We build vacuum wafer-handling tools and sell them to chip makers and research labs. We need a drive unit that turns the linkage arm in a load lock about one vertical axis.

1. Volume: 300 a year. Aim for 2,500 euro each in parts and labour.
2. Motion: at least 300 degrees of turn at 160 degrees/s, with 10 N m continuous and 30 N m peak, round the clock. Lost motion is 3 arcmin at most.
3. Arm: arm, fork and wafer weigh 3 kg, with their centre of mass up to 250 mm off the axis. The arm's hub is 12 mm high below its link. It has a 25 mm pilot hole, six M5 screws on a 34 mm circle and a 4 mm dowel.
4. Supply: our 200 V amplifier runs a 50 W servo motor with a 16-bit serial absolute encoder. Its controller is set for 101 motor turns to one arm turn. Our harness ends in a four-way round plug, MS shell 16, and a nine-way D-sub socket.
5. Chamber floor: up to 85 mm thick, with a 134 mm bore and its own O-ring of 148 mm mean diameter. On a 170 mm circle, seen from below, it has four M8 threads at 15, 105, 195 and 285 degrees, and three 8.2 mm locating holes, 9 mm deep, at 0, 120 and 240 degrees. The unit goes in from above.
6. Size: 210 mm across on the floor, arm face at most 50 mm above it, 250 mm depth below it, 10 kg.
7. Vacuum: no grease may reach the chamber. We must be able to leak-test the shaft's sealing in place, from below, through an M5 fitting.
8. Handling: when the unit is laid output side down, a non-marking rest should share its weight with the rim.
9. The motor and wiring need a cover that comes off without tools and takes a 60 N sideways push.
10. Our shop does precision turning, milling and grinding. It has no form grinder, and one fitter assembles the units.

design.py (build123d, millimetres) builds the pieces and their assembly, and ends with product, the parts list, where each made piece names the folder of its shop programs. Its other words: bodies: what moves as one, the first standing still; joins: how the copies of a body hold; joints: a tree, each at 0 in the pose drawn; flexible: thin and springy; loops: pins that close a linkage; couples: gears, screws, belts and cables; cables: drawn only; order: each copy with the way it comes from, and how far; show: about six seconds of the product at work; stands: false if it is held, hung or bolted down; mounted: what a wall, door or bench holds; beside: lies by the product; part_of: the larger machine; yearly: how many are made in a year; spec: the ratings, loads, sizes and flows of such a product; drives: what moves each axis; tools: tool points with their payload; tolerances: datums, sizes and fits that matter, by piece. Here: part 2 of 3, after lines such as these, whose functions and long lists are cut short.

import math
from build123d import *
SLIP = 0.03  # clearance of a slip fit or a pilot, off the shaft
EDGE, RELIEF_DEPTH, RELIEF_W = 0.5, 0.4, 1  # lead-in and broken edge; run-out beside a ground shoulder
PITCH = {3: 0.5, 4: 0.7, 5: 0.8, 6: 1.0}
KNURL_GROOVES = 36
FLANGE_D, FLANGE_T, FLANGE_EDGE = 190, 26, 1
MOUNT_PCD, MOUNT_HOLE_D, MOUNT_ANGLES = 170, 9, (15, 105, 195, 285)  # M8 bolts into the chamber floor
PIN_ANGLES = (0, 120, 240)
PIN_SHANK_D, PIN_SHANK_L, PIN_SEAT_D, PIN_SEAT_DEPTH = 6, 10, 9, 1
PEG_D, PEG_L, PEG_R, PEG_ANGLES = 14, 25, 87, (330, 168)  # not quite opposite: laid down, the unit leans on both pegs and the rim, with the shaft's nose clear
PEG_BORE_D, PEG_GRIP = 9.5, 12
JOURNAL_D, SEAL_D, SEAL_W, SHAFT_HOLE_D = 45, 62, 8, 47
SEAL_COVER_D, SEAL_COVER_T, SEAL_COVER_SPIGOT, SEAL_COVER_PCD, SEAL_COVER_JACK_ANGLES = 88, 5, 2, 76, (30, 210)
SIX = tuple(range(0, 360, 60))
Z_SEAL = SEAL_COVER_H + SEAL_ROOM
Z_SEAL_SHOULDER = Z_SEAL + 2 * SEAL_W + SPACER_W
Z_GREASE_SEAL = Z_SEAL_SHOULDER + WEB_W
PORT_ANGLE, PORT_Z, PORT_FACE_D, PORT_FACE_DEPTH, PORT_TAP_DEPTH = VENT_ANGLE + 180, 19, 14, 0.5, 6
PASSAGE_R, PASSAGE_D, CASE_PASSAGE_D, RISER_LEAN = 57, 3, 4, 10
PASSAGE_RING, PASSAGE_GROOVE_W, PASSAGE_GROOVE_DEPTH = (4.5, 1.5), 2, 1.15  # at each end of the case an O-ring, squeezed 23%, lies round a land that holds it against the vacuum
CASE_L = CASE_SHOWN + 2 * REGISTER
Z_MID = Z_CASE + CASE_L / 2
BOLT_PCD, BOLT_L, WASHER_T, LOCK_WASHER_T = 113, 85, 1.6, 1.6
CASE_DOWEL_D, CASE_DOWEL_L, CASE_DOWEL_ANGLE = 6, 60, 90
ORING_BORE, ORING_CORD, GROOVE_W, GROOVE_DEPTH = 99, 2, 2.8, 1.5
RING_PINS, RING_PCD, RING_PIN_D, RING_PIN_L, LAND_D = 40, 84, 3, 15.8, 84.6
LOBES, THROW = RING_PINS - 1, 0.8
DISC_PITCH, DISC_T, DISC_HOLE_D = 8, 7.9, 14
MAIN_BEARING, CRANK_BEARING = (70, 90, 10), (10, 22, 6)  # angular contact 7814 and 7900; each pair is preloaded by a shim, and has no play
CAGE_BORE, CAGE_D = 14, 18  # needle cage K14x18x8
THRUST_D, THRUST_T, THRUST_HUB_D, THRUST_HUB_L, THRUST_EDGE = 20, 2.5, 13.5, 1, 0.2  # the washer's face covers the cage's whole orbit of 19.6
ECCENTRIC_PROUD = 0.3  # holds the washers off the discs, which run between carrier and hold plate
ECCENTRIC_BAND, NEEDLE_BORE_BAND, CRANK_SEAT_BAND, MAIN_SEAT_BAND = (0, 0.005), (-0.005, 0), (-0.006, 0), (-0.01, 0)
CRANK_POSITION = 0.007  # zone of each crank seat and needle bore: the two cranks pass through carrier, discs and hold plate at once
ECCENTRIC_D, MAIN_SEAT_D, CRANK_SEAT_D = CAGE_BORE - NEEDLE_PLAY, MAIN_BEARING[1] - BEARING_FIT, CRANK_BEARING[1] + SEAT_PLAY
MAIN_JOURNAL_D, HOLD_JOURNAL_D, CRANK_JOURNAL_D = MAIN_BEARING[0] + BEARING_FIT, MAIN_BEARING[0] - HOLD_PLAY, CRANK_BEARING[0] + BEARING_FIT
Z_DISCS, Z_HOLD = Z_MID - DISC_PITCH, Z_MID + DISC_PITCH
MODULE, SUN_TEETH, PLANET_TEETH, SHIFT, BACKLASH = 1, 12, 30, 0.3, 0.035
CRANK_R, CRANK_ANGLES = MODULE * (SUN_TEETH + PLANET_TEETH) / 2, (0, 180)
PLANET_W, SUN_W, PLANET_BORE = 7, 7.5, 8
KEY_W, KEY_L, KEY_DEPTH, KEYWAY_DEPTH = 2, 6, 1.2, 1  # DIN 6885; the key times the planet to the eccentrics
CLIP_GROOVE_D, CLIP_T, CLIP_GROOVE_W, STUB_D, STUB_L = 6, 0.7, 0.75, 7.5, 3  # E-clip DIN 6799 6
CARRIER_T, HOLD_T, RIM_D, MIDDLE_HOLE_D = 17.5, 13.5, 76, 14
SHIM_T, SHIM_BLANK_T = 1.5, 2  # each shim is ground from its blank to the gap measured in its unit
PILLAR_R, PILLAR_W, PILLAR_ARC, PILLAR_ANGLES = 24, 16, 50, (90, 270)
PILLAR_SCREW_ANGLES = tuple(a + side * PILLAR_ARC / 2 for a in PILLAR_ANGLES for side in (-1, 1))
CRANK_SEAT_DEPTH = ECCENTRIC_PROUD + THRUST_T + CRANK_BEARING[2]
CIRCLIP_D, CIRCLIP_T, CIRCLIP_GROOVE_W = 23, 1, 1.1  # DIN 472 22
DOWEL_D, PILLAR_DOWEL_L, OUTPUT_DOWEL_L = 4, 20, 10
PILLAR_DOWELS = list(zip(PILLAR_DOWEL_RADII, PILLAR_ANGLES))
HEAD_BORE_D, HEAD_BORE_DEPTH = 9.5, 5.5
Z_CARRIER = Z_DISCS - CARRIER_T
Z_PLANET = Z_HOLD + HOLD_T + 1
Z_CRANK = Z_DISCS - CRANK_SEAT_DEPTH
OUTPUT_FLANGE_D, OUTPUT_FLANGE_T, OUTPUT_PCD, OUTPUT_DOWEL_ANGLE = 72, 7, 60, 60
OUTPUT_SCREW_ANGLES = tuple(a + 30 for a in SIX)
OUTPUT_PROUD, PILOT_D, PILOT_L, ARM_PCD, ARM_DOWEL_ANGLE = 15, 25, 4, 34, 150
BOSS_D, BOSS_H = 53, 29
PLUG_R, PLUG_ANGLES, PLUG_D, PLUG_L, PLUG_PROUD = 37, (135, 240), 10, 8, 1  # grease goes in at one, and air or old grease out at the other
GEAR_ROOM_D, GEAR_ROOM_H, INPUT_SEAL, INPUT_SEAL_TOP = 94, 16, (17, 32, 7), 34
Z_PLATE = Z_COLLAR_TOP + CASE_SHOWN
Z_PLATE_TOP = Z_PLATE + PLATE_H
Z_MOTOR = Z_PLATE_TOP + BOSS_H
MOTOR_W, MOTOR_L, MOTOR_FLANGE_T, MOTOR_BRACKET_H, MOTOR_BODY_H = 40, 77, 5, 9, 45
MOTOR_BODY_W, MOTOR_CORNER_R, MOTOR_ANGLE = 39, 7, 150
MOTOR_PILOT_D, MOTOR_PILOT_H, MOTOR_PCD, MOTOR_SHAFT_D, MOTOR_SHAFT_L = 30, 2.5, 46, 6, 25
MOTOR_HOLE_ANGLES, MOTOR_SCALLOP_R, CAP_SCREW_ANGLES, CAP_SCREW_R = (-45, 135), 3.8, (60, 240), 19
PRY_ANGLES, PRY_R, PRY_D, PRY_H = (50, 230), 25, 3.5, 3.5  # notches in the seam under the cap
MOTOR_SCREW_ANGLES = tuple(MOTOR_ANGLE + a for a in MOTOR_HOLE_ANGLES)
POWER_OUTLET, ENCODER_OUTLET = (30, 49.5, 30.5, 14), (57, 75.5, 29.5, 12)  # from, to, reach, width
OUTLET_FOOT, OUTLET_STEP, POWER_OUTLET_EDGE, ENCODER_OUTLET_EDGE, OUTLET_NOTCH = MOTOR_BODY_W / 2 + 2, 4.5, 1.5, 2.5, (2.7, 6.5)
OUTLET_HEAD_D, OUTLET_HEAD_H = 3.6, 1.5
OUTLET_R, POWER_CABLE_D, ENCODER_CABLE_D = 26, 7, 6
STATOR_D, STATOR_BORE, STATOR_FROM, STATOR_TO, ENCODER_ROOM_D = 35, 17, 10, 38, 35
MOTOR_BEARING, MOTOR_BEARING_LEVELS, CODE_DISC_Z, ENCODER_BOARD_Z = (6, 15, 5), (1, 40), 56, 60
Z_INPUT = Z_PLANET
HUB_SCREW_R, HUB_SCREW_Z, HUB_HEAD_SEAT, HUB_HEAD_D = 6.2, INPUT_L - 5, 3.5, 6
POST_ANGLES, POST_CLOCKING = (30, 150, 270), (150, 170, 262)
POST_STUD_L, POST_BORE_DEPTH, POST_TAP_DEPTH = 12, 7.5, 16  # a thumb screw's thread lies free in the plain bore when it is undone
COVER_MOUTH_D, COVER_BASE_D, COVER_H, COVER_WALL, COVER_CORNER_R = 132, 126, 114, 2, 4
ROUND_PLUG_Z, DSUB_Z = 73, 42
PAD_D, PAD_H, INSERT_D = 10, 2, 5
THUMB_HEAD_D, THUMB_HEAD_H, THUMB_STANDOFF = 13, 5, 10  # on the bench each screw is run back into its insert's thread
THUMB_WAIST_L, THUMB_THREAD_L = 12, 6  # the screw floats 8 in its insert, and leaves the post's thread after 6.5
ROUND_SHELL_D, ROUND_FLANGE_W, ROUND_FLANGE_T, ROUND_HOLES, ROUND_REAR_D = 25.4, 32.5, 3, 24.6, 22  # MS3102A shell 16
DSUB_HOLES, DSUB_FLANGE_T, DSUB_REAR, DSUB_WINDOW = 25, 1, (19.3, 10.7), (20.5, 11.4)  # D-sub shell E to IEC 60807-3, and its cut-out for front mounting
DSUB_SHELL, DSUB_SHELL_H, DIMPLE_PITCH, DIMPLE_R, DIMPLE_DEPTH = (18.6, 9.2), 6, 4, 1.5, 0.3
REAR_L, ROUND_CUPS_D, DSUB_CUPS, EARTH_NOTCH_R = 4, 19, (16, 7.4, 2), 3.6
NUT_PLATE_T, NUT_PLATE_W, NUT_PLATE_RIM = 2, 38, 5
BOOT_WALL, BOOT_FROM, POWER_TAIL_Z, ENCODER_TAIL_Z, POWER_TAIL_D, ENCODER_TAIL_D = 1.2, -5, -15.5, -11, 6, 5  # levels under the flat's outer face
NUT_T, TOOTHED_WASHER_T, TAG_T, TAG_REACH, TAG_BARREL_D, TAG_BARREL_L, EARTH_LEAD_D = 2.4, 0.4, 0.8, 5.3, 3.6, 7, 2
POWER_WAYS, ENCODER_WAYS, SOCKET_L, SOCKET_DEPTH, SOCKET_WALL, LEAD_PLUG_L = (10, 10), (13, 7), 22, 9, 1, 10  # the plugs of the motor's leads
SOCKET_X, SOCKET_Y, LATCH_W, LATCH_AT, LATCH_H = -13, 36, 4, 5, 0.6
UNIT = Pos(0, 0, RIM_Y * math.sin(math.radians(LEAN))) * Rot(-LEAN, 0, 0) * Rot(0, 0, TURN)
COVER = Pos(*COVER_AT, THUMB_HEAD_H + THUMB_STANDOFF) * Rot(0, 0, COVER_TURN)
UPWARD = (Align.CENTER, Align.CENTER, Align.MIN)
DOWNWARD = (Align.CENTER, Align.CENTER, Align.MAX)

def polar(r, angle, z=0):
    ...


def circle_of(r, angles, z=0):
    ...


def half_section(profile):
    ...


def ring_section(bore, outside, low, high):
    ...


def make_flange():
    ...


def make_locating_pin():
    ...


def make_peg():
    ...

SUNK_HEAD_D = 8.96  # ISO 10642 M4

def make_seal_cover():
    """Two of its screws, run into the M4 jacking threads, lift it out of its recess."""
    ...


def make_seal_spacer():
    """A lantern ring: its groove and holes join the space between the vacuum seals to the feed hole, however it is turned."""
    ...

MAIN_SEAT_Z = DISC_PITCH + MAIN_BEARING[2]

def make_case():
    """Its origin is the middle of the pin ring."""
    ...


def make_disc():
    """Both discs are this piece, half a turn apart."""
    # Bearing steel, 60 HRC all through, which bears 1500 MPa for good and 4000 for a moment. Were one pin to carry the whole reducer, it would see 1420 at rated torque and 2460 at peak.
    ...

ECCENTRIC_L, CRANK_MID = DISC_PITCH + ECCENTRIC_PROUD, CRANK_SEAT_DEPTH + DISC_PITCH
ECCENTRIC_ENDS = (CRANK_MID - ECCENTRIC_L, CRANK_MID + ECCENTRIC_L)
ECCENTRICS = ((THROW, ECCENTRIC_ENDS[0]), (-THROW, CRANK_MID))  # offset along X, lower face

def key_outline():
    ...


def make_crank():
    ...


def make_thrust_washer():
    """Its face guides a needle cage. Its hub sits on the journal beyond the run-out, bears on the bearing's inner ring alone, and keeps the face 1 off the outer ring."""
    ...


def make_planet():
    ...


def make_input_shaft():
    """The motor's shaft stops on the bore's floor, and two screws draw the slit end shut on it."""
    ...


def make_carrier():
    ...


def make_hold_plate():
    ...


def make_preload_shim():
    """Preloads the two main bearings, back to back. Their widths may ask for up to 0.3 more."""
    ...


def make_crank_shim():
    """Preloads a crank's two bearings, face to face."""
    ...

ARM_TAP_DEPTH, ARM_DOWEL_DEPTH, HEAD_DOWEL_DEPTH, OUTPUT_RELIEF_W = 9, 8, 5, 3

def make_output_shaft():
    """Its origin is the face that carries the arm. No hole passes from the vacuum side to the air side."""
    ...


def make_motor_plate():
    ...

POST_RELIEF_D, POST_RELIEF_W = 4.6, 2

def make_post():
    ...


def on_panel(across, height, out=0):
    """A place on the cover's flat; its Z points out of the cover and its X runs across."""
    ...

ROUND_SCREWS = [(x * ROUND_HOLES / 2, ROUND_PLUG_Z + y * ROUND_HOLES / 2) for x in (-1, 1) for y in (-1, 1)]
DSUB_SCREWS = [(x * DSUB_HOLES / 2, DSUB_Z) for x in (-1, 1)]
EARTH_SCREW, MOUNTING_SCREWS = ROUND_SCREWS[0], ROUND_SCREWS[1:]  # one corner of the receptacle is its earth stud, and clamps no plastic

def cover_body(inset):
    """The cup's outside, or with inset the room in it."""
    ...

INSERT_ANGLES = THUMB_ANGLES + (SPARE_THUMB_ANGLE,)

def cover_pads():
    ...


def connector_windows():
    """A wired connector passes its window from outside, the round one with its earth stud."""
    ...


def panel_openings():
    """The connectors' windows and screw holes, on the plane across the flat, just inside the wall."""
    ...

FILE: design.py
def make_cover():
    """Its origin is the middle of its base. The posts' tips seat on three of the pads, and its mouth then laps the motor plate."""
    outside, room, pads, openings = cover_body(0), cover_body(COVER_WALL), cover_pads(), panel_openings()
    with BuildPart() as cover:
        add(outside)
        add(room, mode=Mode.SUBTRACT)
        add(pads)
        with Locations(*circle_of(BOLT_PCD / 2, INSERT_ANGLES)):
            Cylinder(INSERT_D / 2, COVER_WALL + PAD_H, align=UPWARD, mode=Mode.SUBTRACT)
        extrude(openings, 4 * COVER_WALL, dir=(1, 0, 0), mode=Mode.SUBTRACT)
    return cover.part


def nut_plate_outline():
    low, high = DSUB_Z - DSUB_WINDOW[1] / 2 - NUT_PLATE_RIM, ROUND_PLUG_Z + ROUND_HOLES / 2 + NUT_PLATE_RIM
    windows = connector_windows()
    with BuildSketch() as outline:
        with Locations((0, (low + high) / 2)):
            RectangleRounded(NUT_PLATE_W, high - low, 3)
        add(windows, mode=Mode.SUBTRACT)
    return outline.sketch


def make_nut_plate():
    """Lies behind the flat, with the M3 threads of both connectors, whose screws all go in from outside."""
    with BuildPart() as plate:
        extrude(nut_plate_outline(), NUT_PLATE_T)
        with Locations(*MOUNTING_SCREWS, *DSUB_SCREWS):
            Hole(3 / 2)
    return plate.part


# ---- Bought pieces ----

def hex_socket(af, top, depth):
    return Solid.extrude(Face(Wire.make_polygon(circle_of(af / math.sqrt(3), SIX, top))), (0, 0, -depth))


def knurl(d, depth, height):
    """The 90 degree grooves of a straight knurl, up from z = 0."""
    with BuildPart() as grooves:
        with BuildSketch():
            with PolarLocations(d / 2, KNURL_GROOVES):
                RegularPolygon(depth, 4)
        extrude(amount=height)
    return grooves.part


def make_cap_screw(d, length, knurled=False):
    head, key = {3: (5.5, 2.5), 4: (7, 3), 5: (8.5, 4), 6: (10, 5)}[d]
    with BuildPart() as screw:
        revolve(half_section([(0, -length), (d, -length, 0.1 * d), (d, 0), (head, 0), (head, d), (0, d)]), Axis.Z)
        fillet(screw.faces().sort_by(Axis.Z)[-1].edges(), 0.12 * d)
        add(hex_socket(key, d, 0.55 * d), mode=Mode.SUBTRACT)
        if knurled:
            add(knurl(head, 0.025 * head, d), mode=Mode.SUBTRACT)
    return screw.part


def make_sunk_screw(length=12):
    # On the vacuum side, this screw and the pegs' are bought with a vent hole along the core, which is left out
    with BuildPart() as screw:
        revolve(half_section([(0, -length), (4, -length, 0.4), (4, 2 - SUNK_HEAD_D / 2), (SUNK_HEAD_D, 0), (0, 0)]), Axis.Z)
        add(hex_socket(2.5, 0, 1.8), mode=Mode.SUBTRACT)
    return screw.part


def make_nut():
    with BuildPart() as nut:
        add(hex_socket(5.5, NUT_T, NUT_T))
        Hole(3 / 2)
    return nut.part


def make_ring(bore, outside, width):
    with BuildPart() as ring:
        revolve(ring_section(bore, outside, 0, width), Axis.Z)
    return ring.part


def make_lock_washer():
    with BuildPart() as washer:
        revolve(ring_section(6.1, 11.8, 0, LOCK_WASHER_T), Axis.Z)
        with Locations((4.5, 0, 0)):
            Box(4, 0.6, LOCK_WASHER_T, align=UPWARD, mode=Mode.SUBTRACT)
    return washer.part


def make_dowel(d, length):
    with BuildPart() as dowel:
        revolve(half_section([(0, 0), (d, 0, 0.1 * d), (d, length, 0.1 * d), (0, length)]), Axis.Z)
    return dowel.part


def make_clip():
    with BuildPart() as clip:
        with BuildSketch():
            Circle(6)
            Circle(CLIP_GROOVE_D / 2, mode=Mode.SUBTRACT)
            Polygon((0, -2.6), (1.5, -2.6), (7, -3.4), (7, 3.4), (1.5, 2.6), (0, 2.6), align=None, mode=Mode.SUBTRACT)
        extrude(amount=CLIP_T)
    return clip.part


def make_circlip():
    with BuildPart() as clip:
        with BuildSketch():
            Circle(CIRCLIP_D / 2)
            with Locations((0, 0.5)):
                Circle(CIRCLIP_D / 2 - 2, mode=Mode.SUBTRACT)
            with Locations(*circle_of(CIRCLIP_D / 2 - 2.1, (62, 118))):
                Circle(2)
                Circle(1, mode=Mode.SUBTRACT)
            Rectangle(5.5, CIRCLIP_D, align=(Align.CENTER, Align.MIN), mode=Mode.SUBTRACT)
        extrude(amount=CIRCLIP_T)
    return clip.part


def make_key():
    """Its origin is its crank's."""
    with BuildPart() as key:
        extrude(key_outline(), KEY_W, dir=(1, 0, 0))
    return key.part


def make_toothed_washer():
    with BuildPart() as washer:
        revolve(ring_section(3.2, 6, 0, TOOTHED_WASHER_T), Axis.Z)
        with PolarLocations(3, 9):
            Box(1.6, 0.5, TOOTHED_WASHER_T, align=UPWARD, mode=Mode.SUBTRACT)
    return washer.part


def make_plug():
    with BuildPart() as plug:
        revolve(half_section([(0, -PLUG_L), (PLUG_D, -PLUG_L, 0.6), (PLUG_D, 0, 0.3), (0, 0)]), Axis.Z)
        add(hex_socket(5, 0, 4), mode=Mode.SUBTRACT)
    return plug.part


def make_oring(bore, cord):
    with BuildPart() as ring:
        Torus((bore + cord) / 2, cord / 2)
    return ring.part


def make_lip_seal(shaft, seat, width):
    """Open toward +Z. Its lip and its rubber-coated case are drawn free, a little into the shaft and the seat."""
    bore, outside = shaft - 0.5, seat + 0.25
    wall = (outside - bore) / 2
    rows = [(bore + 1, 0), (outside, 0, 0.4), (outside, width), (outside - 0.6 * wall, width), (outside - 0.6 * wall, 2), (bore + 0.6 * wall, 2),
            (bore + 0.5 * wall, width - 1), (bore + 0.6, width - 1), (bore, width - 1.8), (bore, width - 3), (bore + 1, width - 4.5)]
    with BuildPart() as seal:
        revolve(half_section(rows), Axis.Z)
    return seal.part


def ball_track(bore, outside, width, play=0):
    return Pos((bore + outside) / 4, 0, width / 2) * (Plane.XZ * Face(Wire.make_circle(0.15 * (outside - bore) + play)))


def make_inner_ring(bore, outside, width):
    with BuildPart() as ring:
        revolve(ring_section(bore, bore + 0.3 * (outside - bore), 0, width), Axis.Z)
        revolve(ball_track(bore, outside, width, 0.02), Axis.Z, mode=Mode.SUBTRACT)
    return ring.part


def make_outer_ring(bore, outside, width):
    with BuildPart() as ring:
        revolve(ring_section(outside - 0.26 * (outside - bore), outside, 0, width), Axis.Z)
        revolve(ball_track(bore, outside, width), Axis.Z)
    return ring.part


def motor_outline():
    """Round where the mounting screws stand, square with rounded corners between them. The outlets face +X."""
    with BuildSketch() as outline:
        RectangleRounded(MOTOR_BODY_W, MOTOR_BODY_W, MOTOR_CORNER_R)
        with Locations(*[(side * MOTOR_BODY_W / 2, -side * MOTOR_BODY_W / 2) for side in (-1, 1)]):
            Rectangle(MOTOR_BODY_W, MOTOR_BODY_W, mode=Mode.SUBTRACT)
        Circle(MOTOR_BODY_W / 2)
    return outline.sketch


def outlet_screw_head():
    """A pan head with a cross recess, facing +X."""
    with BuildPart() as head:
        Cylinder(OUTLET_HEAD_D / 2, OUTLET_HEAD_H, align=UPWARD)
        fillet(head.edges().sort_by(Axis.Z)[-1], 0.5)
        with Locations(*[Pos(0, 0, OUTLET_HEAD_H) * Rot(0, 0, a) for a in (0, 90)]):
            Box(2.2, 0.5, 0.8, align=DOWNWARD, mode=Mode.SUBTRACT)
    return Rot(0, 90, 0) * head.part


def outlet_block(start, end, reach, width, screw_x, long_edge, top_edge):
    """A cable outlet's cover with chamfered edges, and a step at its top for the heads of its two screws."""
    step, head = end - OUTLET_STEP, outlet_screw_head()
    with BuildPart() as block:
        with BuildSketch(Plane.XZ) as side:
            Polygon((OUTLET_FOOT, start), (reach, start), (reach, step), (screw_x, step), (screw_x, end), (OUTLET_FOOT, end), align=None)
            chamfer(side.vertices().group_by(Axis.X)[-1].sort_by(Axis.Y)[-1], top_edge)
        extrude(amount=width / 2, both=True)
        with Locations(*[Pos(reach, y * width / 2, start) * Rot(0, 0, 45) for y in (-1, 1)]):
            Box(long_edge * math.sqrt(2), long_edge * math.sqrt(2), end - start, align=UPWARD, mode=Mode.SUBTRACT)
        with Locations(*[(screw_x, y * (width / 2 - 2.2), end - 2) for y in (-1, 1)]):
            add(head)
    return block.part


def pry_notches():
    return [Pos(*p) * Solid.make_cylinder(PRY_D / 2, PRY_H) for p in circle_of(PRY_R, PRY_ANGLES, MOTOR_BODY_H - PRY_H / 2)]


def make_motor_flange():
    with BuildPart() as flange:
        with BuildSketch():
            Rectangle(MOTOR_W, MOTOR_W)
            Circle(BOSS_D / 2 + 0.5, mode=Mode.INTERSECT)
        extrude(amount=MOTOR_FLANGE_T)
        Cylinder(MOTOR_PILOT_D / 2 - 0.01, MOTOR_PILOT_H, align=DOWNWARD)
        extrude(Pos(0, 0, MOTOR_FLANGE_T) * motor_outline(), MOTOR_BRACKET_H - MOTOR_FLANGE_T, dir=(0, 0, 1))
        chamfer(flange.faces().sort_by(Axis.Z)[-1].edges(), 0.2)
        with Locations(*circle_of(MOTOR_PCD / 2, MOTOR_HOLE_ANGLES, MOTOR_FLANGE_T)):
            Hole(4.3 / 2, MOTOR_FLANGE_T)
            Cylinder(MOTOR_SCALLOP_R, MOTOR_BRACKET_H, align=UPWARD, mode=Mode.SUBTRACT)
        seat = MOTOR_BEARING_LEVELS[0]
        revolve(half_section([(0, -MOTOR_PILOT_H), (8, -MOTOR_PILOT_H), (8, seat - 0.5), (12, seat - 0.5), (12, seat), (MOTOR_BEARING[1], seat), (MOTOR_BEARING[1], MOTOR_BRACKET_H), (0, MOTOR_BRACKET_H)]),
                Axis.Z, mode=Mode.SUBTRACT)
    return flange.part


def make_motor_frame():
    start, end, reach, width = POWER_OUTLET
    outlet = outlet_block(*POWER_OUTLET, reach - 3.5, POWER_OUTLET_EDGE, 0.3)
    with BuildPart() as frame:
        extrude(Pos(0, 0, MOTOR_BRACKET_H) * motor_outline(), MOTOR_BODY_H - MOTOR_BRACKET_H, dir=(0, 0, 1))
        chamfer(frame.faces().filter_by(Axis.Z).edges(), 0.3)
        with Locations(*circle_of(MOTOR_PCD / 2, MOTOR_HOLE_ANGLES, MOTOR_BRACKET_H)):
            Cone(MOTOR_SCALLOP_R + 0.3, MOTOR_SCALLOP_R - 0.8, 6, align=UPWARD, mode=Mode.SUBTRACT)
        with Locations((MOTOR_BODY_W / 2 - 1, 0, start)):
            Box(3, width + 2, MOTOR_BODY_H - start, align=(Align.MIN, Align.CENTER, Align.MIN))
        with Locations((OUTLET_FOOT, 0, MOTOR_BODY_H)):
            Box(OUTLET_FOOT - MOTOR_BODY_W / 2 - 0.2, width + 2, end - MOTOR_BODY_H, align=(Align.MAX, Align.CENTER, Align.MIN))
        add(outlet)
        add(pry_notches(), mode=Mode.SUBTRACT)
        with Locations((OUTLET_R, 0, start)):
            Cylinder(POWER_CABLE_D / 2 + 0.1, 8, align=UPWARD, mode=Mode.SUBTRACT)
        revolve(half_section([(0, MOTOR_BRACKET_H), (STATOR_D, MOTOR_BRACKET_H), (STATOR_D, STATOR_TO + 1), (MOTOR_BEARING[1], STATOR_TO + 1), (MOTOR_BEARING[1], MOTOR_BODY_H), (0, MOTOR_BODY_H)]),
                Axis.Z, mode=Mode.SUBTRACT)
    return frame.part


def make_encoder_cap():
    start, end, reach, width = ENCODER_OUTLET
    outlet, head = outlet_block(*ENCODER_OUTLET, reach - 6, EDGE, ENCODER_OUTLET_EDGE), outlet_screw_head()
    with BuildPart() as cap:
        extrude(Pos(0, 0, MOTOR_BODY_H) * motor_outline(), MOTOR_L - MOTOR_BODY_H, dir=(0, 0, 1))
        fillet(cap.faces().sort_by(Axis.Z)[-1].edges(), 1.5)
        with Locations(*circle_of(CAP_SCREW_R + 0.5, CAP_SCREW_ANGLES, MOTOR_L + 0.2)):
            Cone(3.8, 4.9, 2.4, align=DOWNWARD, mode=Mode.SUBTRACT)
        with Locations(*circle_of(CAP_SCREW_R, CAP_SCREW_ANGLES, MOTOR_L - 0.6)):
            Cylinder(2, 2, align=DOWNWARD)
        with Locations(*[Pos(*p) * Rot(0, 0, a) for p in circle_of(CAP_SCREW_R, CAP_SCREW_ANGLES, MOTOR_L - 0.6) for a in (0, 90)]):
            Box(2.4, 0.5, 0.8, align=DOWNWARD, mode=Mode.SUBTRACT)
        with Locations((MOTOR_BODY_W / 2 - 1, 0, start - 1)):
            Box(3, width + 2, end - start + 1, align=(Align.MIN, Align.CENTER, Align.MIN))
        add(outlet)
        with Locations((OUTLET_FOOT, -width / 2, start)):
            Box(reach - OUTLET_FOOT, *OUTLET_NOTCH, align=Align.MIN, mode=Mode.SUBTRACT)
        with Locations((OUTLET_FOOT, OUTLET_NOTCH[0] - (width + OUTLET_HEAD_D) / 2 - 0.1, start + 2)):
            add(head)
        add(pry_notches(), mode=Mode.SUBTRACT)
        with Locations((OUTLET_R - 0.5, 0, start)):
            Cylinder(ENCODER_CABLE_D / 2 + 0.1, 8, align=UPWARD, mode=Mode.SUBTRACT)
        with Locations((0, 0, MOTOR_BODY_H)):
            Cylinder(ENCODER_ROOM_D / 2, MOTOR_L - MOTOR_BODY_H - 4, align=UPWARD, mode=Mode.SUBTRACT)
    return cap.part


def make_motor_stator():
    """Lamination stack with the end turns of its winding."""
    with BuildPart() as stator:
        revolve(ring_section(STATOR_BORE, STATOR_D, STATOR_FROM + 4, STATOR_TO - 4), Axis.Z)
        revolve(half_section([(STATOR_BORE + 2, STATOR_FROM, 1), (STATOR_D - 4, STATOR_FROM, 1), (STATOR_D - 4, STATOR_TO, 1), (STATOR_BORE + 2, STATOR_TO, 1)]), Axis.Z)
    return stator.part


def make_motor_rotor():
    """Shaft, magnet and the encoder's code disc."""
    with BuildPart() as rotor:
        revolve(half_section([(0, -MOTOR_SHAFT_L), (MOTOR_SHAFT_D, -MOTOR_SHAFT_L, EDGE), (MOTOR_SHAFT_D, CODE_DISC_Z), (0, CODE_DISC_Z)]), Axis.Z)
        revolve(ring_section(0, 8, MOTOR_BEARING_LEVELS[0] + MOTOR_BEARING[2], MOTOR_BEARING_LEVELS[1]), Axis.Z)
        revolve(ring_section(0, STATOR_BORE - 0.8, STATOR_FROM + 4, STATOR_TO - 4), Axis.Z)
        revolve(ring_section(0, ENCODER_ROOM_D - 5, CODE_DISC_Z, CODE_DISC_Z + 1), Axis.Z)
    return rotor.part


def make_encoder_board():
    with BuildPart() as board:
        Cylinder(ENCODER_ROOM_D / 2, 1.2, align=UPWARD)
        with Locations((0, 0, 1.2)):
            Box(12, 12, 1.5, align=UPWARD)
        with Locations((11, 0, 0)):
            Box(6, 8, 2, align=DOWNWARD)
    return board.part


def make_round_receptacle():
    """Four pins: U, V, W and earth."""
    crests = [row for k in range(9) for row in ((ROUND_SHELL_D - 1.2, ROUND_FLANGE_T + 2 + 1.27 * k), (ROUND_SHELL_D, ROUND_FLANGE_T + 2.6 + 1.27 * k))]
    mouth = ROUND_FLANGE_T + 13.5
    with BuildPart() as socket:
        with BuildSketch():
            RectangleRounded(ROUND_FLANGE_W, ROUND_FLANGE_W, 3.5)
            with GridLocations(ROUND_HOLES, ROUND_HOLES, 2, 2):
                Circle(3.2 / 2, mode=Mode.SUBTRACT)
        extrude(amount=ROUND_FLANGE_T)
        rear = [(0, -12), (ROUND_CUPS_D, -12, EDGE), (ROUND_CUPS_D, -REAR_L), (ROUND_REAR_D, -REAR_L, EDGE), (ROUND_REAR_D, 1)]
        revolve(half_section([*rear, (ROUND_SHELL_D - 1.2, 1), *crests, (ROUND_SHELL_D - 1.4, mouth), (20.5, mouth), (20.5, 4), (0, 4)]), Axis.Z)
        with Locations((0, 10, 4)):
            Box(2, 2, 11, align=UPWARD)
        with PolarLocations(5, 4, 45):
            Cylinder(0.9, 13, align=UPWARD)
    return socket.part


def make_dsub():
    """Nine pins: 5 V, ground, the data pair, the battery pair and the shield."""
    with BuildPart() as plug:
        with BuildSketch():
            RectangleRounded(30.8, 12.5, 1)
            with GridLocations(DSUB_HOLES, 0, 2, 1):
                Circle(3.2 / 2, mode=Mode.SUBTRACT)
        extrude(amount=DSUB_FLANGE_T)
        with BuildSketch(Plane.XY.offset(DSUB_FLANGE_T)) as shell:
            Trapezoid(*DSUB_SHELL, 80, rotation=180)
            fillet(shell.vertices(), 2.6)
            offset(amount=-0.5, mode=Mode.SUBTRACT)
        extrude(amount=DSUB_SHELL_H)
        with Locations((0, 0, DSUB_FLANGE_T + DSUB_SHELL_H / 2)), GridLocations(DIMPLE_PITCH, DSUB_SHELL[1] + 2 * (DIMPLE_R - DIMPLE_DEPTH), 3, 2):
            Sphere(DIMPLE_R, mode=Mode.SUBTRACT)
        with BuildSketch():
            RectangleRounded(*DSUB_REAR, 2.5)
        extrude(amount=-REAR_L)
        with BuildSketch():
            RectangleRounded(*DSUB_CUPS)
        extrude(amount=-8)
        for count, y in ((5, 1.42), (4, -1.42)):
            with Locations((0, y, 0)), GridLocations(2.77, 0, count, 1):
                Cylinder(0.5, 6, align=UPWARD)
    return plug.part


def make_boot(cups, tail_z, tail_d, lead_d=0):
    """Shrunk over a connector's solder cups on the bench, and slim enough to pass its window. Its lining grips the pigtail, which leaves along +X."""
    room, outside = offset(cups, SLIP), offset(cups, SLIP + BOOT_WALL)
    bore, reach = tail_d / 2 + 0.1, outside.bounding_box().max.X + 1
    depth = BOOT_FROM - tail_z + bore + 0.2
    with BuildPart() as boot:
        extrude(Pos(0, 0, BOOT_FROM) * outside, depth + BOOT_WALL, dir=(0, 0, -1))
        with Locations(Pos(0, 0, tail_z) * Rot(0, 90, 0)):
            Cylinder(bore, reach, align=UPWARD, mode=Mode.SUBTRACT)
            if lead_d:
                Cylinder(lead_d / 2 + 0.1, reach, align=DOWNWARD, mode=Mode.SUBTRACT)
        extrude(Pos(0, 0, BOOT_FROM) * room, depth, dir=(0, 0, -1), mode=Mode.SUBTRACT)
    return boot.part


def keyed_outline(width, height, play=0):
    """A plug's nose; its two cut corners let it in one way only."""
    with BuildSketch() as outline:
        Rectangle(width + play, height + play)
        chamfer(outline.vertices().group_by(Axis.Y)[0], 1.5)
    return outline.sketch


def make_lead_socket(width, height, tail_d):
    """Its mouth is at z = 0, its catch toward +Y and its adhesive base toward -Y."""
    top = height / 2 + SOCKET_WALL
    mouth = keyed_outline(width, height, 0.1)
    with BuildPart() as socket:
        Box(width + 2 * SOCKET_WALL, 2 * top, SOCKET_L, align=DOWNWARD)
        extrude(mouth, SOCKET_DEPTH + 0.5, dir=(0, 0, -1), mode=Mode.SUBTRACT)
        with BuildSketch(Plane.YZ):
            Polygon((top, -LATCH_AT), (top + LATCH_H, -LATCH_AT), (top, 2 - LATCH_AT), align=None)
        extrude(amount=LATCH_W / 2, both=True)
        with Locations((0, 0, -SOCKET_L)):
            Cylinder(tail_d / 2 + 0.1, 4, align=UPWARD, mode=Mode.SUBTRACT)
    return socket.part


def make_lead_plug(width, height, cable_d):
    """Its shoulder is at z = 0. Its latch reaches over the socket's catch."""
    top, nose = height / 2 + SOCKET_WALL, keyed_outline(width, height)
    under, over, hook = top + LATCH_H + 0.1, top + LATCH_H + 1.1, -LATCH_AT - 0.1
    with BuildPart() as plug:
        Box(width + 2 * SOCKET_WALL, 2 * top, LEAD_PLUG_L, align=UPWARD)
        extrude(nose, SOCKET_DEPTH, dir=(0, 0, -1))
        with BuildSketch(Plane.YZ):
            Polygon((top, LEAD_PLUG_L - 2), (under, LEAD_PLUG_L - 2), (under, hook), (top + 0.1, hook), (under, hook - 2), (over, hook - 2), (over, LEAD_PLUG_L), (top, LEAD_PLUG_L), align=None)
        extrude(amount=LATCH_W / 2, both=True)
        with Locations((0, 0, LEAD_PLUG_L)):
            Cylinder(cable_d / 2 + 0.1, 4, align=DOWNWARD, mode=Mode.SUBTRACT)
    return plug.part


def make_earth_tag():
    """A ring terminal, with its crimp barrel bent up on the +X side."""
    with BuildPart() as tag:
        with BuildSketch():
            Circle(5.5 / 2)
            Rectangle(TAG_REACH, 2.4, align=(Align.MIN, Align.CENTER))
            Circle(3.2 / 2, mode=Mode.SUBTRACT)
        extrude(amount=TAG_T)
        with Locations((TAG_REACH, 0, 0)):
            Cylinder(TAG_BARREL_D / 2, TAG_BARREL_L, align=UPWARD)
        with Locations((TAG_REACH, 0, TAG_BARREL_L)):
            Cylinder(EARTH_LEAD_D / 2 + 0.05, 5, align=DOWNWARD, mode=Mode.SUBTRACT)
    return tag.part


def make_screw_post():
    with BuildPart() as post:
        add(hex_socket(4.75, 6, 6))
        revolve(half_section([(0, -7), (3, -7, 0.3), (3, 0), (0, 0)]), Axis.Z)
        with Locations((0, 0, 6)):
            CounterSinkHole(2.8 / 2, 3.4 / 2, 4.5, 90)
    return post.part


def make_insert():
    with BuildPart() as insert:
        revolve(ring_section(4, INSERT_D, -COVER_WALL - PAD_H, 0), Axis.Z)
    return insert.part


def make_thumb_screw():
    """Captive: its thread runs through the cover's insert, and the waist then floats in it. Its origin is the head's underside."""
    tip = -THUMB_WAIST_L - THUMB_THREAD_L
    with BuildPart() as screw:
        revolve(half_section([(0, tip), (4, tip, 0.4), (4, -THUMB_WAIST_L), (3, -THUMB_WAIST_L), (3, 0), (THUMB_HEAD_D, 0, EDGE), (THUMB_HEAD_D, THUMB_HEAD_H, 0.8), (0, THUMB_HEAD_H)]), Axis.Z)
        add(knurl(THUMB_HEAD_D, 0.3, THUMB_HEAD_H), mode=Mode.SUBTRACT)
    return screw.part


# ---- Places ----

FLIP = Rot(180, 0, 0)
SUN_PHASE = Rot(0, 0, 180 / SUN_TEETH)  # a gap of the sun faces a tooth of each planet


def at(z, r=0, angle=0):
    return UNIT * Pos(*polar(r, angle, z))

MOTOR = at(Z_MOTOR) * Rot(0, 0, MOTOR_ANGLE)
INPUT = at(Z_INPUT) * SUN_PHASE
DISC_LEVELS = [(THROW, Z_DISCS), (-THROW, Z_MID)]
CRANK_BEARING_PLACES = [at(z, CRANK_R, a) for z in (Z_CRANK, Z_HOLD + ECCENTRIC_PROUD + THRUST_T) for a in CRANK_ANGLES]
THRUST_PLACES = [at(Z_CRANK + z, CRANK_R, a) * turn for z, turn in zip(ECCENTRIC_ENDS, (FLIP, Location())) for a in CRANK_ANGLES]
MAIN_BEARING_PLACES = [at(Z_DISCS - MAIN_BEARING[2]), at(Z_HOLD)]
CIRCLIP_PLACES = [at(z, CRANK_R, a) for z in (Z_CRANK - CIRCLIP_T, Z_HOLD + CRANK_SEAT_DEPTH + SHIM_T) for a in CRANK_ANGLES]
EARTH_TAG = COVER * on_panel(*EARTH_SCREW) * FLIP  # straight on the back of the receptacle's flange, which is bared there
POWER_SOCKET, ENCODER_SOCKET = (COVER * Location(Plane((SOCKET_X, y, COVER_WALL + SOCKET_WALL + height / 2), (0, -1, 0), (-1, 0, 0)))
                                for y, (_, height) in ((SOCKET_Y, POWER_WAYS), (-SOCKET_Y, ENCODER_WAYS)))
MOTOR_BEARING_PLACES = [MOTOR * Pos(0, 0, z) for z in MOTOR_BEARING_LEVELS]

if __name__ == "__main__":
    locating_pin, post, disc, crank, planet = make_locating_pin(), make_post(), make_disc(), make_crank(), make_planet()
    peg, peg_screw = make_peg(), make_cap_screw(5, 20)
    main_inner, main_outer = make_inner_ring(*MAIN_BEARING), make_outer_ring(*MAIN_BEARING)
    crank_inner, crank_outer = make_inner_ring(*CRANK_BEARING), make_outer_ring(*CRANK_BEARING)
    motor_inner, motor_outer = make_inner_ring(*MOTOR_BEARING), make_outer_ring(*MOTOR_BEARING)
    cage, thrust_washer = make_ring(CAGE_BORE, CAGE_D, DISC_T), make_thrust_washer()
    ring_pin, clip, oring, output_seal = make_dowel(RING_PIN_D, RING_PIN_L), make_clip(), make_oring(ORING_BORE, ORING_CORD), make_lip_seal(JOURNAL_D, SEAL_D, SEAL_W)
    case_screw, washer, lock_washer = make_cap_screw(6, BOLT_L, knurled=True), make_ring(6.4, 12, WASHER_T), make_lock_washer()
    pillar_screw, output_screw, motor_screw = make_cap_screw(5, 16), make_cap_screw(5, 14), make_cap_screw(4, 12, knurled=True)
    small_screw, sunk_screw, toothed_washer, pillar_dowel = make_cap_screw(3, 10, knurled=True), make_sunk_screw(), make_toothed_washer(), make_dowel(DOWEL_D, PILLAR_DOWEL_L)
    screw_post, thumb_screw, insert = make_screw_post(), make_thumb_screw(), make_insert()
    circlip, crank_shim, key, plug, passage_ring = make_circlip(), make_crank_shim(), make_key(), make_plug(), make_oring(*PASSAGE_RING)
    disc_gap = (DISC_PITCH - DISC_T) / 2
    assembly = Compound(children=[
        at(0) * make_flange(),  # Flange-1
        *[at(FLANGE_T - PIN_SEAT_DEPTH, MOUNT_PCD / 2, a) * locating_pin for a in PIN_ANGLES],  # Locating pin
        *[at(0, PEG_R, a) * FLIP * peg for a in PEG_ANGLES],  # Peg
        *[at(-PEG_GRIP, PEG_R, a) * FLIP * peg_screw for a in PEG_ANGLES],  # Peg screw
        *[at(z) * output_seal for z in (Z_SEAL, Z_SEAL_SHOULDER - SEAL_W)],  # Vacuum seal
        at(Z_GREASE_SEAL) * output_seal,  # Grease seal-1
        at(Z_SEAL + SEAL_W) * make_seal_spacer(),  # Seal spacer-1
        at(0) * make_seal_cover(),  # Seal cover-1
        *[at(0, SEAL_COVER_PCD / 2, a) * FLIP * sunk_screw for a in SIX],  # Seal cover screw
        *[at(Z_MID + side * (CASE_L / 2 + GROOVE_DEPTH / 2)) * oring for side in (-1, 1)],  # Case O-ring
        *[at(Z_MID + side * (CASE_L + PASSAGE_GROOVE_DEPTH) / 2, PASSAGE_R, PORT_ANGLE) * passage_ring for side in (-1, 1)],  # Passage O-ring
        at(Z_MID) * make_case(),  # Case-1
        at(Z_MID - CASE_DOWEL_L / 2, BOLT_PCD / 2, CASE_DOWEL_ANGLE) * make_dowel(CASE_DOWEL_D, CASE_DOWEL_L),  # Case dowel-1
        *[at(Z_MID - RING_PIN_L / 2, RING_PCD / 2, 360 * k / RING_PINS) * ring_pin for k in range(RING_PINS)],  # Ring pin
        *[place * main_outer for place in MAIN_BEARING_PLACES],  # Main bearing outer
        *[place * main_inner for place in MAIN_BEARING_PLACES],  # Main bearing inner
        at(Z_CARRIER) * make_carrier(),  # Carrier-1
        at(Z_HOLD) * make_hold_plate(),  # Hold plate-1
        at(Z_HOLD + MAIN_BEARING[2]) * make_preload_shim(),  # Preload shim-1
        *[at(Z_HOLD + HOLD_T - HEAD_BORE_DEPTH, PILLAR_R, a) * pillar_screw for a in PILLAR_SCREW_ANGLES],  # Pillar screw
        *[at(Z_HOLD - PILLAR_DOWEL_L / 2, r, a) * pillar_dowel for r, a in PILLAR_DOWELS],  # Pillar dowel
        at(-OUTPUT_PROUD) * make_output_shaft(),  # Output shaft-1
        *[at(Z_CARRIER - OUTPUT_FLANGE_T, OUTPUT_PCD / 2, a) * FLIP * output_screw for a in OUTPUT_SCREW_ANGLES],  # Output screw
        at(Z_CARRIER - HEAD_DOWEL_DEPTH + 1, OUTPUT_PCD / 2, OUTPUT_DOWEL_ANGLE) * make_dowel(DOWEL_D, OUTPUT_DOWEL_L),  # Output dowel-1
        *[place * crank_outer for place in CRANK_BEARING_PLACES],  # Crank bearing outer
        *[place * crank_inner for place in CRANK_BEARING_PLACES],  # Crank bearing inner
        *[at(Z_HOLD + CRANK_SEAT_DEPTH, CRANK_R, a) * crank_shim for a in CRANK_ANGLES],  # Crank shim
        *[place * circlip for place in CIRCLIP_PLACES],  # Circlip
        *[place * thrust_washer for place in THRUST_PLACES],  # Thrust washer
        *[at(Z_CRANK, CRANK_R, a) * crank for a in CRANK_ANGLES],  # Crank
        *[at(z + disc_gap, CRANK_R, a) * Pos(x, 0, 0) * cage for x, z in DISC_LEVELS for a in CRANK_ANGLES],  # Needle cage
        *[at(z + disc_gap, x) * Rot(0, 0, a) * disc for (x, z), a in zip(DISC_LEVELS, CRANK_ANGLES)],  # Disc
        *[at(Z_CRANK, CRANK_R, a) * key for a in CRANK_ANGLES],  # Planet key
        *[at(Z_PLANET, CRANK_R, a) * planet for a in CRANK_ANGLES],  # Planet
        *[at(Z_PLANET + PLANET_W, CRANK_R, a) * Rot(0, 0, a + 180) * clip for a in CRANK_ANGLES],  # Planet clip
        INPUT * make_input_shaft(),  # Input shaft-1
        at(Z_PLATE + INPUT_SEAL_TOP) * FLIP * make_lip_seal(*INPUT_SEAL),  # Input seal-1
        at(Z_PLATE) * make_motor_plate(),  # Motor plate-1
        *[at(Z_PLATE_TOP + PLUG_PROUD, PLUG_R, a) * plug for a in PLUG_ANGLES],  # Grease plug
        *[at(Z_PLATE_TOP, BOLT_PCD / 2, a) * washer for a in SIX],  # Washer
        *[at(Z_PLATE_TOP + WASHER_T, BOLT_PCD / 2, a) * lock_washer for a in SIX],  # Lock washer
        *[at(Z_PLATE_TOP + WASHER_T + LOCK_WASHER_T, BOLT_PCD / 2, a) * case_screw for a in SIX],  # Case screw
        *[INPUT * Pos(side * HUB_SCREW_R, HUB_HEAD_SEAT, HUB_SCREW_Z) * Rot(-90, 0, 0) * small_screw for side in (-1, 1)],  # Hub screw
        MOTOR * make_motor_flange(),  # Motor flange-1
        MOTOR * make_motor_frame(),  # Motor frame-1
        MOTOR * make_motor_stator(),  # Motor stator-1
        MOTOR * make_motor_rotor(),  # Motor rotor-1
        *[place * motor_outer for place in MOTOR_BEARING_PLACES],  # Motor bearing outer
        *[place * motor_inner for place in MOTOR_BEARING_PLACES],  # Motor bearing inner
        MOTOR * make_encoder_cap(),  # Encoder cap-1
        MOTOR * Pos(0, 0, ENCODER_BOARD_Z) * make_encoder_board(),  # Encoder board-1
        *[at(Z_MOTOR + MOTOR_FLANGE_T, MOTOR_PCD / 2, a) * motor_screw for a in MOTOR_SCREW_ANGLES],  # Motor screw
        *[at(Z_PLATE_TOP, BOLT_PCD / 2, a) * Rot(0, 0, clock) * post for a, clock in zip(POST_ANGLES, POST_CLOCKING)],  # Post
        COVER * make_cover(),  # Cover-1
        COVER * on_panel(0, ROUND_PLUG_Z) * make_round_receptacle(),  # Power receptacle-1
        COVER * on_panel(*EARTH_SCREW, ROUND_FLANGE_T + TOOTHED_WASHER_T) * small_screw,  # Earth screw-1
        *[COVER * on_panel(*place, ROUND_FLANGE_T + TOOTHED_WASHER_T) * small_screw for place in MOUNTING_SCREWS],  # Receptacle screw
        *[COVER * on_panel(*place, ROUND_FLANGE_T) * toothed_washer for place in ROUND_SCREWS],  # Toothed washer
        COVER * on_panel(0, DSUB_Z) * make_dsub(),  # Encoder connector-1
        *[COVER * on_panel(*place, DSUB_FLANGE_T) * screw_post for place in DSUB_SCREWS],  # Screw post
        COVER * on_panel(0, 0, -COVER_WALL - NUT_PLATE_T) * make_nut_plate(),  # Nut plate-1
        EARTH_TAG * make_earth_tag(),  # Earth tag-1
        EARTH_TAG * Pos(0, 0, TAG_T) * toothed_washer,  # Toothed washer-5
        EARTH_TAG * Pos(0, 0, TAG_T + TOOTHED_WASHER_T) * make_nut(),  # Earth nut-1
        COVER * on_panel(0, ROUND_PLUG_Z) * make_boot(Circle(ROUND_CUPS_D / 2), POWER_TAIL_Z, POWER_TAIL_D, EARTH_LEAD_D),  # Power boot-1
        COVER * on_panel(0, DSUB_Z) * Rot(0, 0, 180) * make_boot(RectangleRounded(*DSUB_CUPS), ENCODER_TAIL_Z, ENCODER_TAIL_D),  # Encoder boot-1
        POWER_SOCKET * make_lead_socket(*POWER_WAYS, POWER_TAIL_D),  # Power socket-1
        POWER_SOCKET * make_lead_plug(*POWER_WAYS, POWER_CABLE_D),  # Power plug-1
        ENCODER_SOCKET * make_lead_socket(*ENCODER_WAYS, ENCODER_TAIL_D),  # Encoder socket-1
        ENCODER_SOCKET * make_lead_plug(*ENCODER_WAYS, ENCODER_CABLE_D),  # Encoder plug-1
        *[COVER * Pos(*polar(BOLT_PCD / 2, a)) * FLIP * insert for a in INSERT_ANGLES],  # Insert
        *[COVER * Pos(*polar(BOLT_PCD / 2, a, -THUMB_STANDOFF)) * FLIP * thumb_screw for a in INSERT_ANGLES],  # Thumb screw
    ])


def point(place):
    return [round(v, 4) for v in place.position]


def way(place, direction=(0, 0, 1)):
    return [round(v, 6) for v in (place * Pos(*direction)).position - place.position]


def copies(name, count, first=1):
    return [f"{name}-{k}" for k in range(first, first + count)]


def thread(d, start, end, male=False, pitch=None):
    return {"male": male, "d": d, "pitch": pitch or PITCH[d], "from": list(start), "to": list(end)}


def banded(band, d, centres, **more):
    """Round faces of that diameter, each named by a point on its axis."""
    return [{"at": point(Pos(*centre)), "d": d, "size": list(band), **more} for centre in centres]


def crank_axes(z):
    return [point(Pos(*p)) for p in circle_of(CRANK_R, CRANK_ANGLES, z)]


def seat_tolerances(journal_d, z):
    """A plate's crank seats at that level, measured from its face and its main journal."""
    return {"datums": [[0, journal_d / 2 - 1, 0], [0, journal_d / 2, z]],
            "features": banded(CRANK_SEAT_BAND, CRANK_SEAT_D, crank_axes(z), position=CRANK_POSITION)}


def put(*names, way_in=None, travel=None):
    return {"put": list(names), **({"from": way_in, "travel": travel} if way_in else {})}


def route(d, start, between, end, finish="black rubber"):
    """It leaves the first place along that place's Z, and arrives along the last one's."""
    return {"d": d, "finish": finish, "through": [["frame", point(start), way(start)], *[["frame", point(p)] for p in between], ["frame", point(end), way(end)]]}


def motor_lead(d, start, slant, on_unit, in_cover, socket):
    """From a motor outlet, round the boss and over the cover's rim, to its plug on the cover's floor."""
    between = [at(z, r, a) for r, a, z in on_unit] + [COVER * Pos(*p) for p in in_cover]
    return route(d, MOTOR * Pos(*start) * Rot(0, 180 - slant, 0), between, socket * Pos(0, 0, LEAD_PLUG_L - 3) * FLIP)


def pigtail(d, socket, in_cover, end):
    """From a socket, sideways into its connector's boot."""
    return route(d, socket * Pos(0, 0, 3 - SOCKET_L) * FLIP, [COVER * Pos(*p) for p in in_cover], COVER * on_panel(*end) * Rot(0, -math.copysign(90, end[0]), 0))


def earth_lead():
    """From the tag's barrel, in a loop, to the receptacle's earth cup."""
    loop = [COVER * on_panel(across, ROUND_PLUG_Z + up, out) for across, up, out in ((-8.5, -13.5, -12), (-14, -15, -16), (-21, -12, -16.5), (-22, -5, -16), (-17, 0, -15.5))]
    cup = COVER * on_panel(1 - ROUND_CUPS_D / 2, ROUND_PLUG_Z, POWER_TAIL_Z) * Rot(0, 90, 0)
    return route(EARTH_LEAD_D, EARTH_TAG * Pos(TAG_REACH, 0, TAG_BARREL_L - 4), loop, cup, "green plastic")


UP, DOWN, OUT, IN = way(UNIT), way(UNIT, (0, 0, -1)), way(COVER * on_panel(0, 0)), way(COVER * on_panel(0, 0), (0, 0, -1))
SERVO = "AC servo motor SGMAH-A5A1A21, 200 V 50 W 0.159 N m 3000 rpm, with 16-bit absolute encoder"
MOTOR_TORQUE, MOTOR_PEAK, MOTOR_RPM, EFFICIENCY = 0.159, 0.477, 3000, 0.7
MOTOR_FIXED = ["Motor flange-1", "Motor frame-1", "Motor stator-1", "Encoder cap-1", "Encoder board-1", *copies("Motor bearing outer", 2)]
MOTOR_TURNING = ["Motor rotor-1", *copies("Motor bearing inner", 2)]
ALUMINIUM, STRONG_ALUMINIUM, GEAR_STEEL, TOUGH_STEEL = "aluminium 6061-T6", "aluminium 7075-T6", "case-hardening steel 16MnCr5", "alloy steel 42CrMo4"
BEARING_STEEL, SHIM_STEEL, SHEET_STEEL = "bearing steel 100Cr6", "spring steel", "stainless steel 304"
CRANK_BEARING_NAME = "angular contact ball bearing 7900, 10 x 22 x 6"

product = {
    "name": "Wafer handling robot drive unit",
    "yearly": 300,
    "pieces": {
        "Flange": {"folder": "flange", "material": ALUMINIUM, "finish": "satin aluminium"},
        "Locating pin": {"folder": "locating_pin", "material": "stainless steel 303", "finish": "stainless steel"},
        "Peg": {"folder": "peg", "material": "acetal (POM)", "finish": "white plastic"},
        "Seal cover": {"folder": "seal_cover", "material": ALUMINIUM, "finish": "aluminium"},
        "Seal spacer": {"folder": "seal_spacer", "material": ALUMINIUM, "finish": "aluminium"},
        "Case": {"folder": "case", "material": TOUGH_STEEL, "finish": "blackened steel"},
        "Disc": {"folder": "disc", "material": BEARING_STEEL, "finish": "steel"},
        "Crank": {"folder": "crank", "material": GEAR_STEEL, "finish": "steel"},
        "Thrust washer": {"folder": "thrust_washer", "material": BEARING_STEEL, "finish": "steel"},
        "Planet": {"folder": "planet", "material": GEAR_STEEL, "finish": "steel"},
        "Input shaft": {"folder": "input_shaft", "material": GEAR_STEEL, "finish": "steel"},
        "Carrier": {"folder": "carrier", "material": TOUGH_STEEL, "finish": "steel"},
        "Hold plate": {"folder": "hold_plate", "material": TOUGH_STEEL, "finish": "steel"},
        "Preload shim": {"folder": "preload_shim", "material": SHIM_STEEL, "finish": "steel"},
        "Crank shim": {"folder": "crank_shim", "material": SHIM_STEEL, "finish": "steel"},
        "Output shaft": {"folder": "output_shaft", "material": "stainless steel 420", "finish": "stainless steel"},
        "Motor plate": {"folder": "motor_plate", "material": ALUMINIUM, "finish": "aluminium"},
        "Post": {"folder": "post", "material": STRONG_ALUMINIUM, "finish": "aluminium", "threads": [thread(6, (0, 0, -POST_RELIEF_W), (0, 0, -POST_STUD_L), True)]},
        "Cover": {"folder": "cover", "material": "ABS V0", "finish": "glossy black plastic"},
        "Nut plate": {"folder": "nut_plate", "material": SHEET_STEEL, "finish": "stainless steel"},
        "Motor flange": {"bought": SERVO, "material": "aluminium", "finish": "black paint", "grams": 35},
        "Motor frame": {"bought": SERVO, "material": "aluminium", "finish": "black paint", "grams": 75},
        "Motor stator": {"bought": SERVO, "material": "copper", "finish": "copper", "grams": 160},
        "Motor rotor": {"bought": SERVO, "material": "steel", "finish": "steel", "grams": 60},
        "Motor bearing outer": {"bought": SERVO, "material": "steel", "finish": "steel", "grams": 3},
        "Motor bearing inner": {"bought": SERVO, "material": "steel", "finish": "steel", "grams": 1},
        "Encoder cap": {"bought": SERVO, "material": "aluminium", "finish": "black paint", "grams": 50},
        "Encoder board": {"bought": SERVO, "material": "FR4", "finish": "green plastic", "grams": 12},
        "Main bearing outer": {"bought": "angular contact ball bearing 7814, 70 x 90 x 10", "material": "steel", "finish": "steel", "grams": 85},
        "Main bearing inner": {"bought": "angular contact ball bearing 7814, 70 x 90 x 10", "material": "steel", "finish": "steel", "grams": 45},
        "Crank bearing outer": {"bought": CRANK_BEARING_NAME, "material": "steel", "finish": "steel", "grams": 6},
        "Crank bearing inner": {"bought": CRANK_BEARING_NAME, "material": "steel", "finish": "steel", "grams": 3},
        "Needle cage": {"bought": "needle roller and cage bearing K14x18x8, needles graded in steps of 0.001", "material": "steel", "finish": "steel", "grams": 4},
        "Ring pin": {"bought": "needle roller 3 x 15.8, hardened and ground, graded in steps of 0.001", "material": "steel", "finish": "steel", "grams": 0.9},
        "Planet clip": {"bought": "DIN6799 6"},
        "Circlip": {"bought": "internal circlip DIN 472 22 x 1", "material": "spring steel", "finish": "blackened steel", "grams": 1.1, "flexible": True},
        "Planet key": {"bought": "parallel key DIN 6885 A 2 x 2 x 6", "material": "steel", "finish": "steel", "grams": 0.2},
        "Vacuum seal": {"bought": "spring-loaded vacuum lip seal 45 x 62 x 8, FKM with PTFE-faced lip", "material": "rubber FKM", "finish": "brown rubber", "grams": 18},
        "Grease seal": {"bought": "FKM shaft seal 45 x 62 x 8", "material": "rubber FKM", "finish": "brown rubber", "grams": 18},
        "Input seal": {"bought": "FKM shaft seal 17 x 32 x 7", "material": "rubber FKM", "finish": "brown rubber", "grams": 7},
        "Case O-ring": {"bought": f"ORING {ORING_BORE}x{ORING_CORD}", "material": "rubber FKM"},
        "Passage O-ring": {"bought": "ORING {}x{}".format(*PASSAGE_RING), "material": "rubber FKM"},
        "Case screw": {"bought": f"ISO4762 M6x{BOLT_L}", "finish": "blackened steel"},
        "Washer": {"bought": "ISO7089 M6", "finish": "zinc steel"},
        "Lock washer": {"bought": "spring lock washer DIN 127 B M6", "material": "steel", "finish": "zinc steel", "grams": 0.8},
        "Pillar screw": {"bought": "ISO4762 M5x16", "finish": "blackened steel"},
        "Output screw": {"bought": "ISO4762 M5x14", "finish": "blackened steel"},
        "Peg screw": {"bought": "ISO4762 M5x20", "finish": "stainless steel"},
        "Motor screw": {"bought": "ISO4762 M4x12", "finish": "blackened steel"},
        "Hub screw": {"bought": "ISO4762 M3x10", "finish": "blackened steel"},
        "Receptacle screw": {"bought": "ISO4762 M3x10", "finish": "stainless steel"},
        "Seal cover screw": {"bought": "ISO10642 M4x12", "finish": "stainless steel"},
        "Earth screw": {"bought": "ISO4762 M3x10", "finish": "stainless steel"},
        "Toothed washer": {"bought": "serrated lock washer DIN 6798 A M3", "material": "steel", "finish": "zinc steel", "grams": 0.05},
        "Earth nut": {"bought": "ISO4032 M3"},
        "Earth tag": {"bought": "right-angle crimp ring terminal M3, 0.75 mm2", "material": "copper", "finish": "nickel", "grams": 0.5},
        "Power boot": {"bought": "right-angle heat-shrink boot, adhesive-lined, 600 V, for a 19 mm insert", "material": "rubber", "finish": "black rubber", "grams": 3},
        "Encoder boot": {"bought": "right-angle heat-shrink boot, adhesive-lined, for D-sub shell E", "material": "rubber", "finish": "black rubber", "grams": 1.5},
        "Power socket": {"bought": "keyed latching socket, 4 crimp contacts, 600 V 9 A, with self-adhesive base", "material": "PA6", "finish": "white plastic", "grams": 3},
        "Power plug": {"bought": "keyed latching plug, 4 crimp contacts, 600 V 9 A", "material": "PA6", "finish": "white plastic", "grams": 2},
        "Encoder socket": {"bought": "keyed latching socket, 8 crimp contacts, 3 mm pitch, with self-adhesive base", "material": "PA6", "finish": "black plastic", "grams": 2.5},
        "Encoder plug": {"bought": "keyed latching plug, 8 crimp contacts, 3 mm pitch", "material": "PA6", "finish": "black plastic", "grams": 2},
        "Insert": {"bought": "INSERT M4x4"},
        "Case dowel": {"bought": f"ISO2338 {CASE_DOWEL_D}x{CASE_DOWEL_L}"},
        "Pillar dowel": {"bought": f"ISO2338 {DOWEL_D}x{PILLAR_DOWEL_L}"},
        "Output dowel": {"bought": f"ISO2338 {DOWEL_D}x{OUTPUT_DOWEL_L}"},
        "Grease plug": {"bought": "socket screw plug DIN 906 M10x1", "material": "steel", "finish": "zinc steel", "grams": 4, "threads": [thread(PLUG_D, (0, 0, 0), (0, 0, -PLUG_L), True, 1)]},
        "Power receptacle": {"bought": "round receptacle MS3102A shell 16, 4 pins, 250 V 13 A", "material": "aluminium", "finish": "black paint", "grams": 30},
        "Encoder connector": {"bought": "D-sub 9 male connector", "material": "steel", "finish": "nickel", "grams": 8},
        "Screw post": {"bought": "D-sub screw lock post M3", "material": "brass", "finish": "nickel", "grams": 1, "threads": [thread(3, (0, 0, 0), (0, 0, -7), True)]},
        "Thumb screw": {"bought": "captive thumb screw M4 x 18 with 6 of thread, white resin head", "material": "brass", "finish": "white plastic", "grams": 2,  # resin head on a brass shank
                        "threads": [thread(4, (0, 0, -THUMB_WAIST_L), (0, 0, -THUMB_WAIST_L - THUMB_THREAD_L), True)]},
    },
    "tolerances": {
        "Crank": {"features": banded(ECCENTRIC_BAND, ECCENTRIC_D, [(x, 0, z + ECCENTRIC_L / 2) for x, z in ECCENTRICS])},
        "Disc": {"datums": [[0, DISC_HOLE_D / 2 + 1, 0], *crank_axes(DISC_T / 2)], "features": banded(NEEDLE_BORE_BAND, CAGE_D, crank_axes(DISC_T / 2), position=CRANK_POSITION)},
        "Carrier": seat_tolerances(MAIN_JOURNAL_D, CARRIER_T - MAIN_BEARING[2] / 2),
        "Hold plate": seat_tolerances(HOLD_JOURNAL_D, MAIN_BEARING[2] / 2),
        "Case": {"features": banded(MAIN_SEAT_BAND, MAIN_SEAT_D, [(0, 0, side * (DISC_PITCH + MAIN_SEAT_Z) / 2) for side in (-1, 1)])},
        "together": [["Carrier", "Hold plate"]],
    },
    "bodies": {
        "frame": [],
        "output": ["Carrier-1", "Hold plate-1", "Preload shim-1", "Output shaft-1", "Output dowel-1", *copies("Output screw", 6), *copies("Pillar screw", 4), *copies("Pillar dowel", 2),
                   *copies("Main bearing inner", 2), *copies("Crank bearing outer", 4), *copies("Crank shim", 2), *copies("Circlip", 4)],
        "input": ["Input shaft-1", *copies("Hub screw", 2), *MOTOR_TURNING],
        **{f"crank {k}": [f"Crank-{k}", f"Planet-{k}", f"Planet key-{k}", f"Planet clip-{k}", *[f"{name}-{n}" for name in ("Crank bearing inner", "Thrust washer") for n in (k, k + 2)]] for k in (1, 2)},
        **{f"disc {k}": [f"Disc-{k}", *copies("Needle cage", 2, 2 * k - 1)] for k in (1, 2)},
    },
    # Hub, pillar, output and motor screws go in with thread-locking compound, and the grease plugs with sealant; neither is listed
    "joins": [
        *[[pin, "Flange-1", "press"] for pin in copies("Locating pin", 3) + copies("Vacuum seal", 2) + ["Grease seal-1"]],
        ["Input seal-1", "Motor plate-1", "press"],
        ["Case dowel-1", "Case-1", "press"],  # this dowel and the output's are m6 in H7, a light press at most; their blind holes keep them in
        *[[insert, "Cover-1", "press"] for insert in copies("Insert", 4)],  # melted in hot
        *[[ring, "Case-1", "press"] for ring in copies("Main bearing outer", 2)],
        *[[name, "Carrier-1", "press"] for name in ("Main bearing inner-1", "Output dowel-1", *copies("Pillar dowel", 2))],
        *[[dowel, "Hold plate-1", "press"] for dowel in copies("Pillar dowel", 2)],
        *[[f"Crank bearing inner-{n}", f"Crank-{k}", "press"] for k in (1, 2) for n in (k, k + 2)],
        *[[clip, plate, "snap"] for plate, first in (("Carrier-1", 1), ("Hold plate-1", 3)) for clip in copies("Circlip", 2, first)],
        *[[f"Planet-{k}", f"Crank-{k}", "press"] for k in (1, 2)],
        *[[f"Planet clip-{k}", f"Crank-{k}", "snap"] for k in (1, 2)],
        ["Input shaft-1", "Motor rotor-1", "clamp"],
        *[[f"{lead} socket-1", "Cover-1", "glue"] for lead in ("Power", "Encoder")],
        *[[f"{lead} plug-1", f"{lead} socket-1", "snap"] for lead in ("Power", "Encoder")],
        ["Power boot-1", "Power receptacle-1", "glue"],  # both boots are shrunk onto their hot-melt lining
        ["Encoder boot-1", "Encoder connector-1", "glue"],
    ],
    "joints": [
        {"name": "arm axis", "type": "hinge", "on": "frame", "moves": "output", "at": point(at(Z_MID)), "axis": UP, "range": [-165, 165]},
        {"name": "motor", "type": "hinge", "on": "output", "moves": "input", "at": point(at(Z_MID)), "axis": UP},  # counted against the carrier; the rotor's own bearings, on the same axis, are in the frame
        *[{"name": f"crank {k}", "type": "hinge", "on": "output", "moves": f"crank {k}", "at": point(at(Z_MID, CRANK_R, a)), "axis": UP} for k, a in zip((1, 2), CRANK_ANGLES)],
        *[{"name": f"disc {k}", "type": "hinge", "on": "crank 1", "moves": f"disc {k}", "at": point(at(z + DISC_PITCH / 2, CRANK_R + x)), "axis": UP} for k, (x, z) in zip((1, 2), DISC_LEVELS)],
    ],
    "loops": [{"between": [f"disc {k}", "crank 2"], "at": point(at(z + DISC_PITCH / 2, x - CRANK_R)), "axis": UP} for k, (x, z) in zip((1, 2), DISC_LEVELS)],
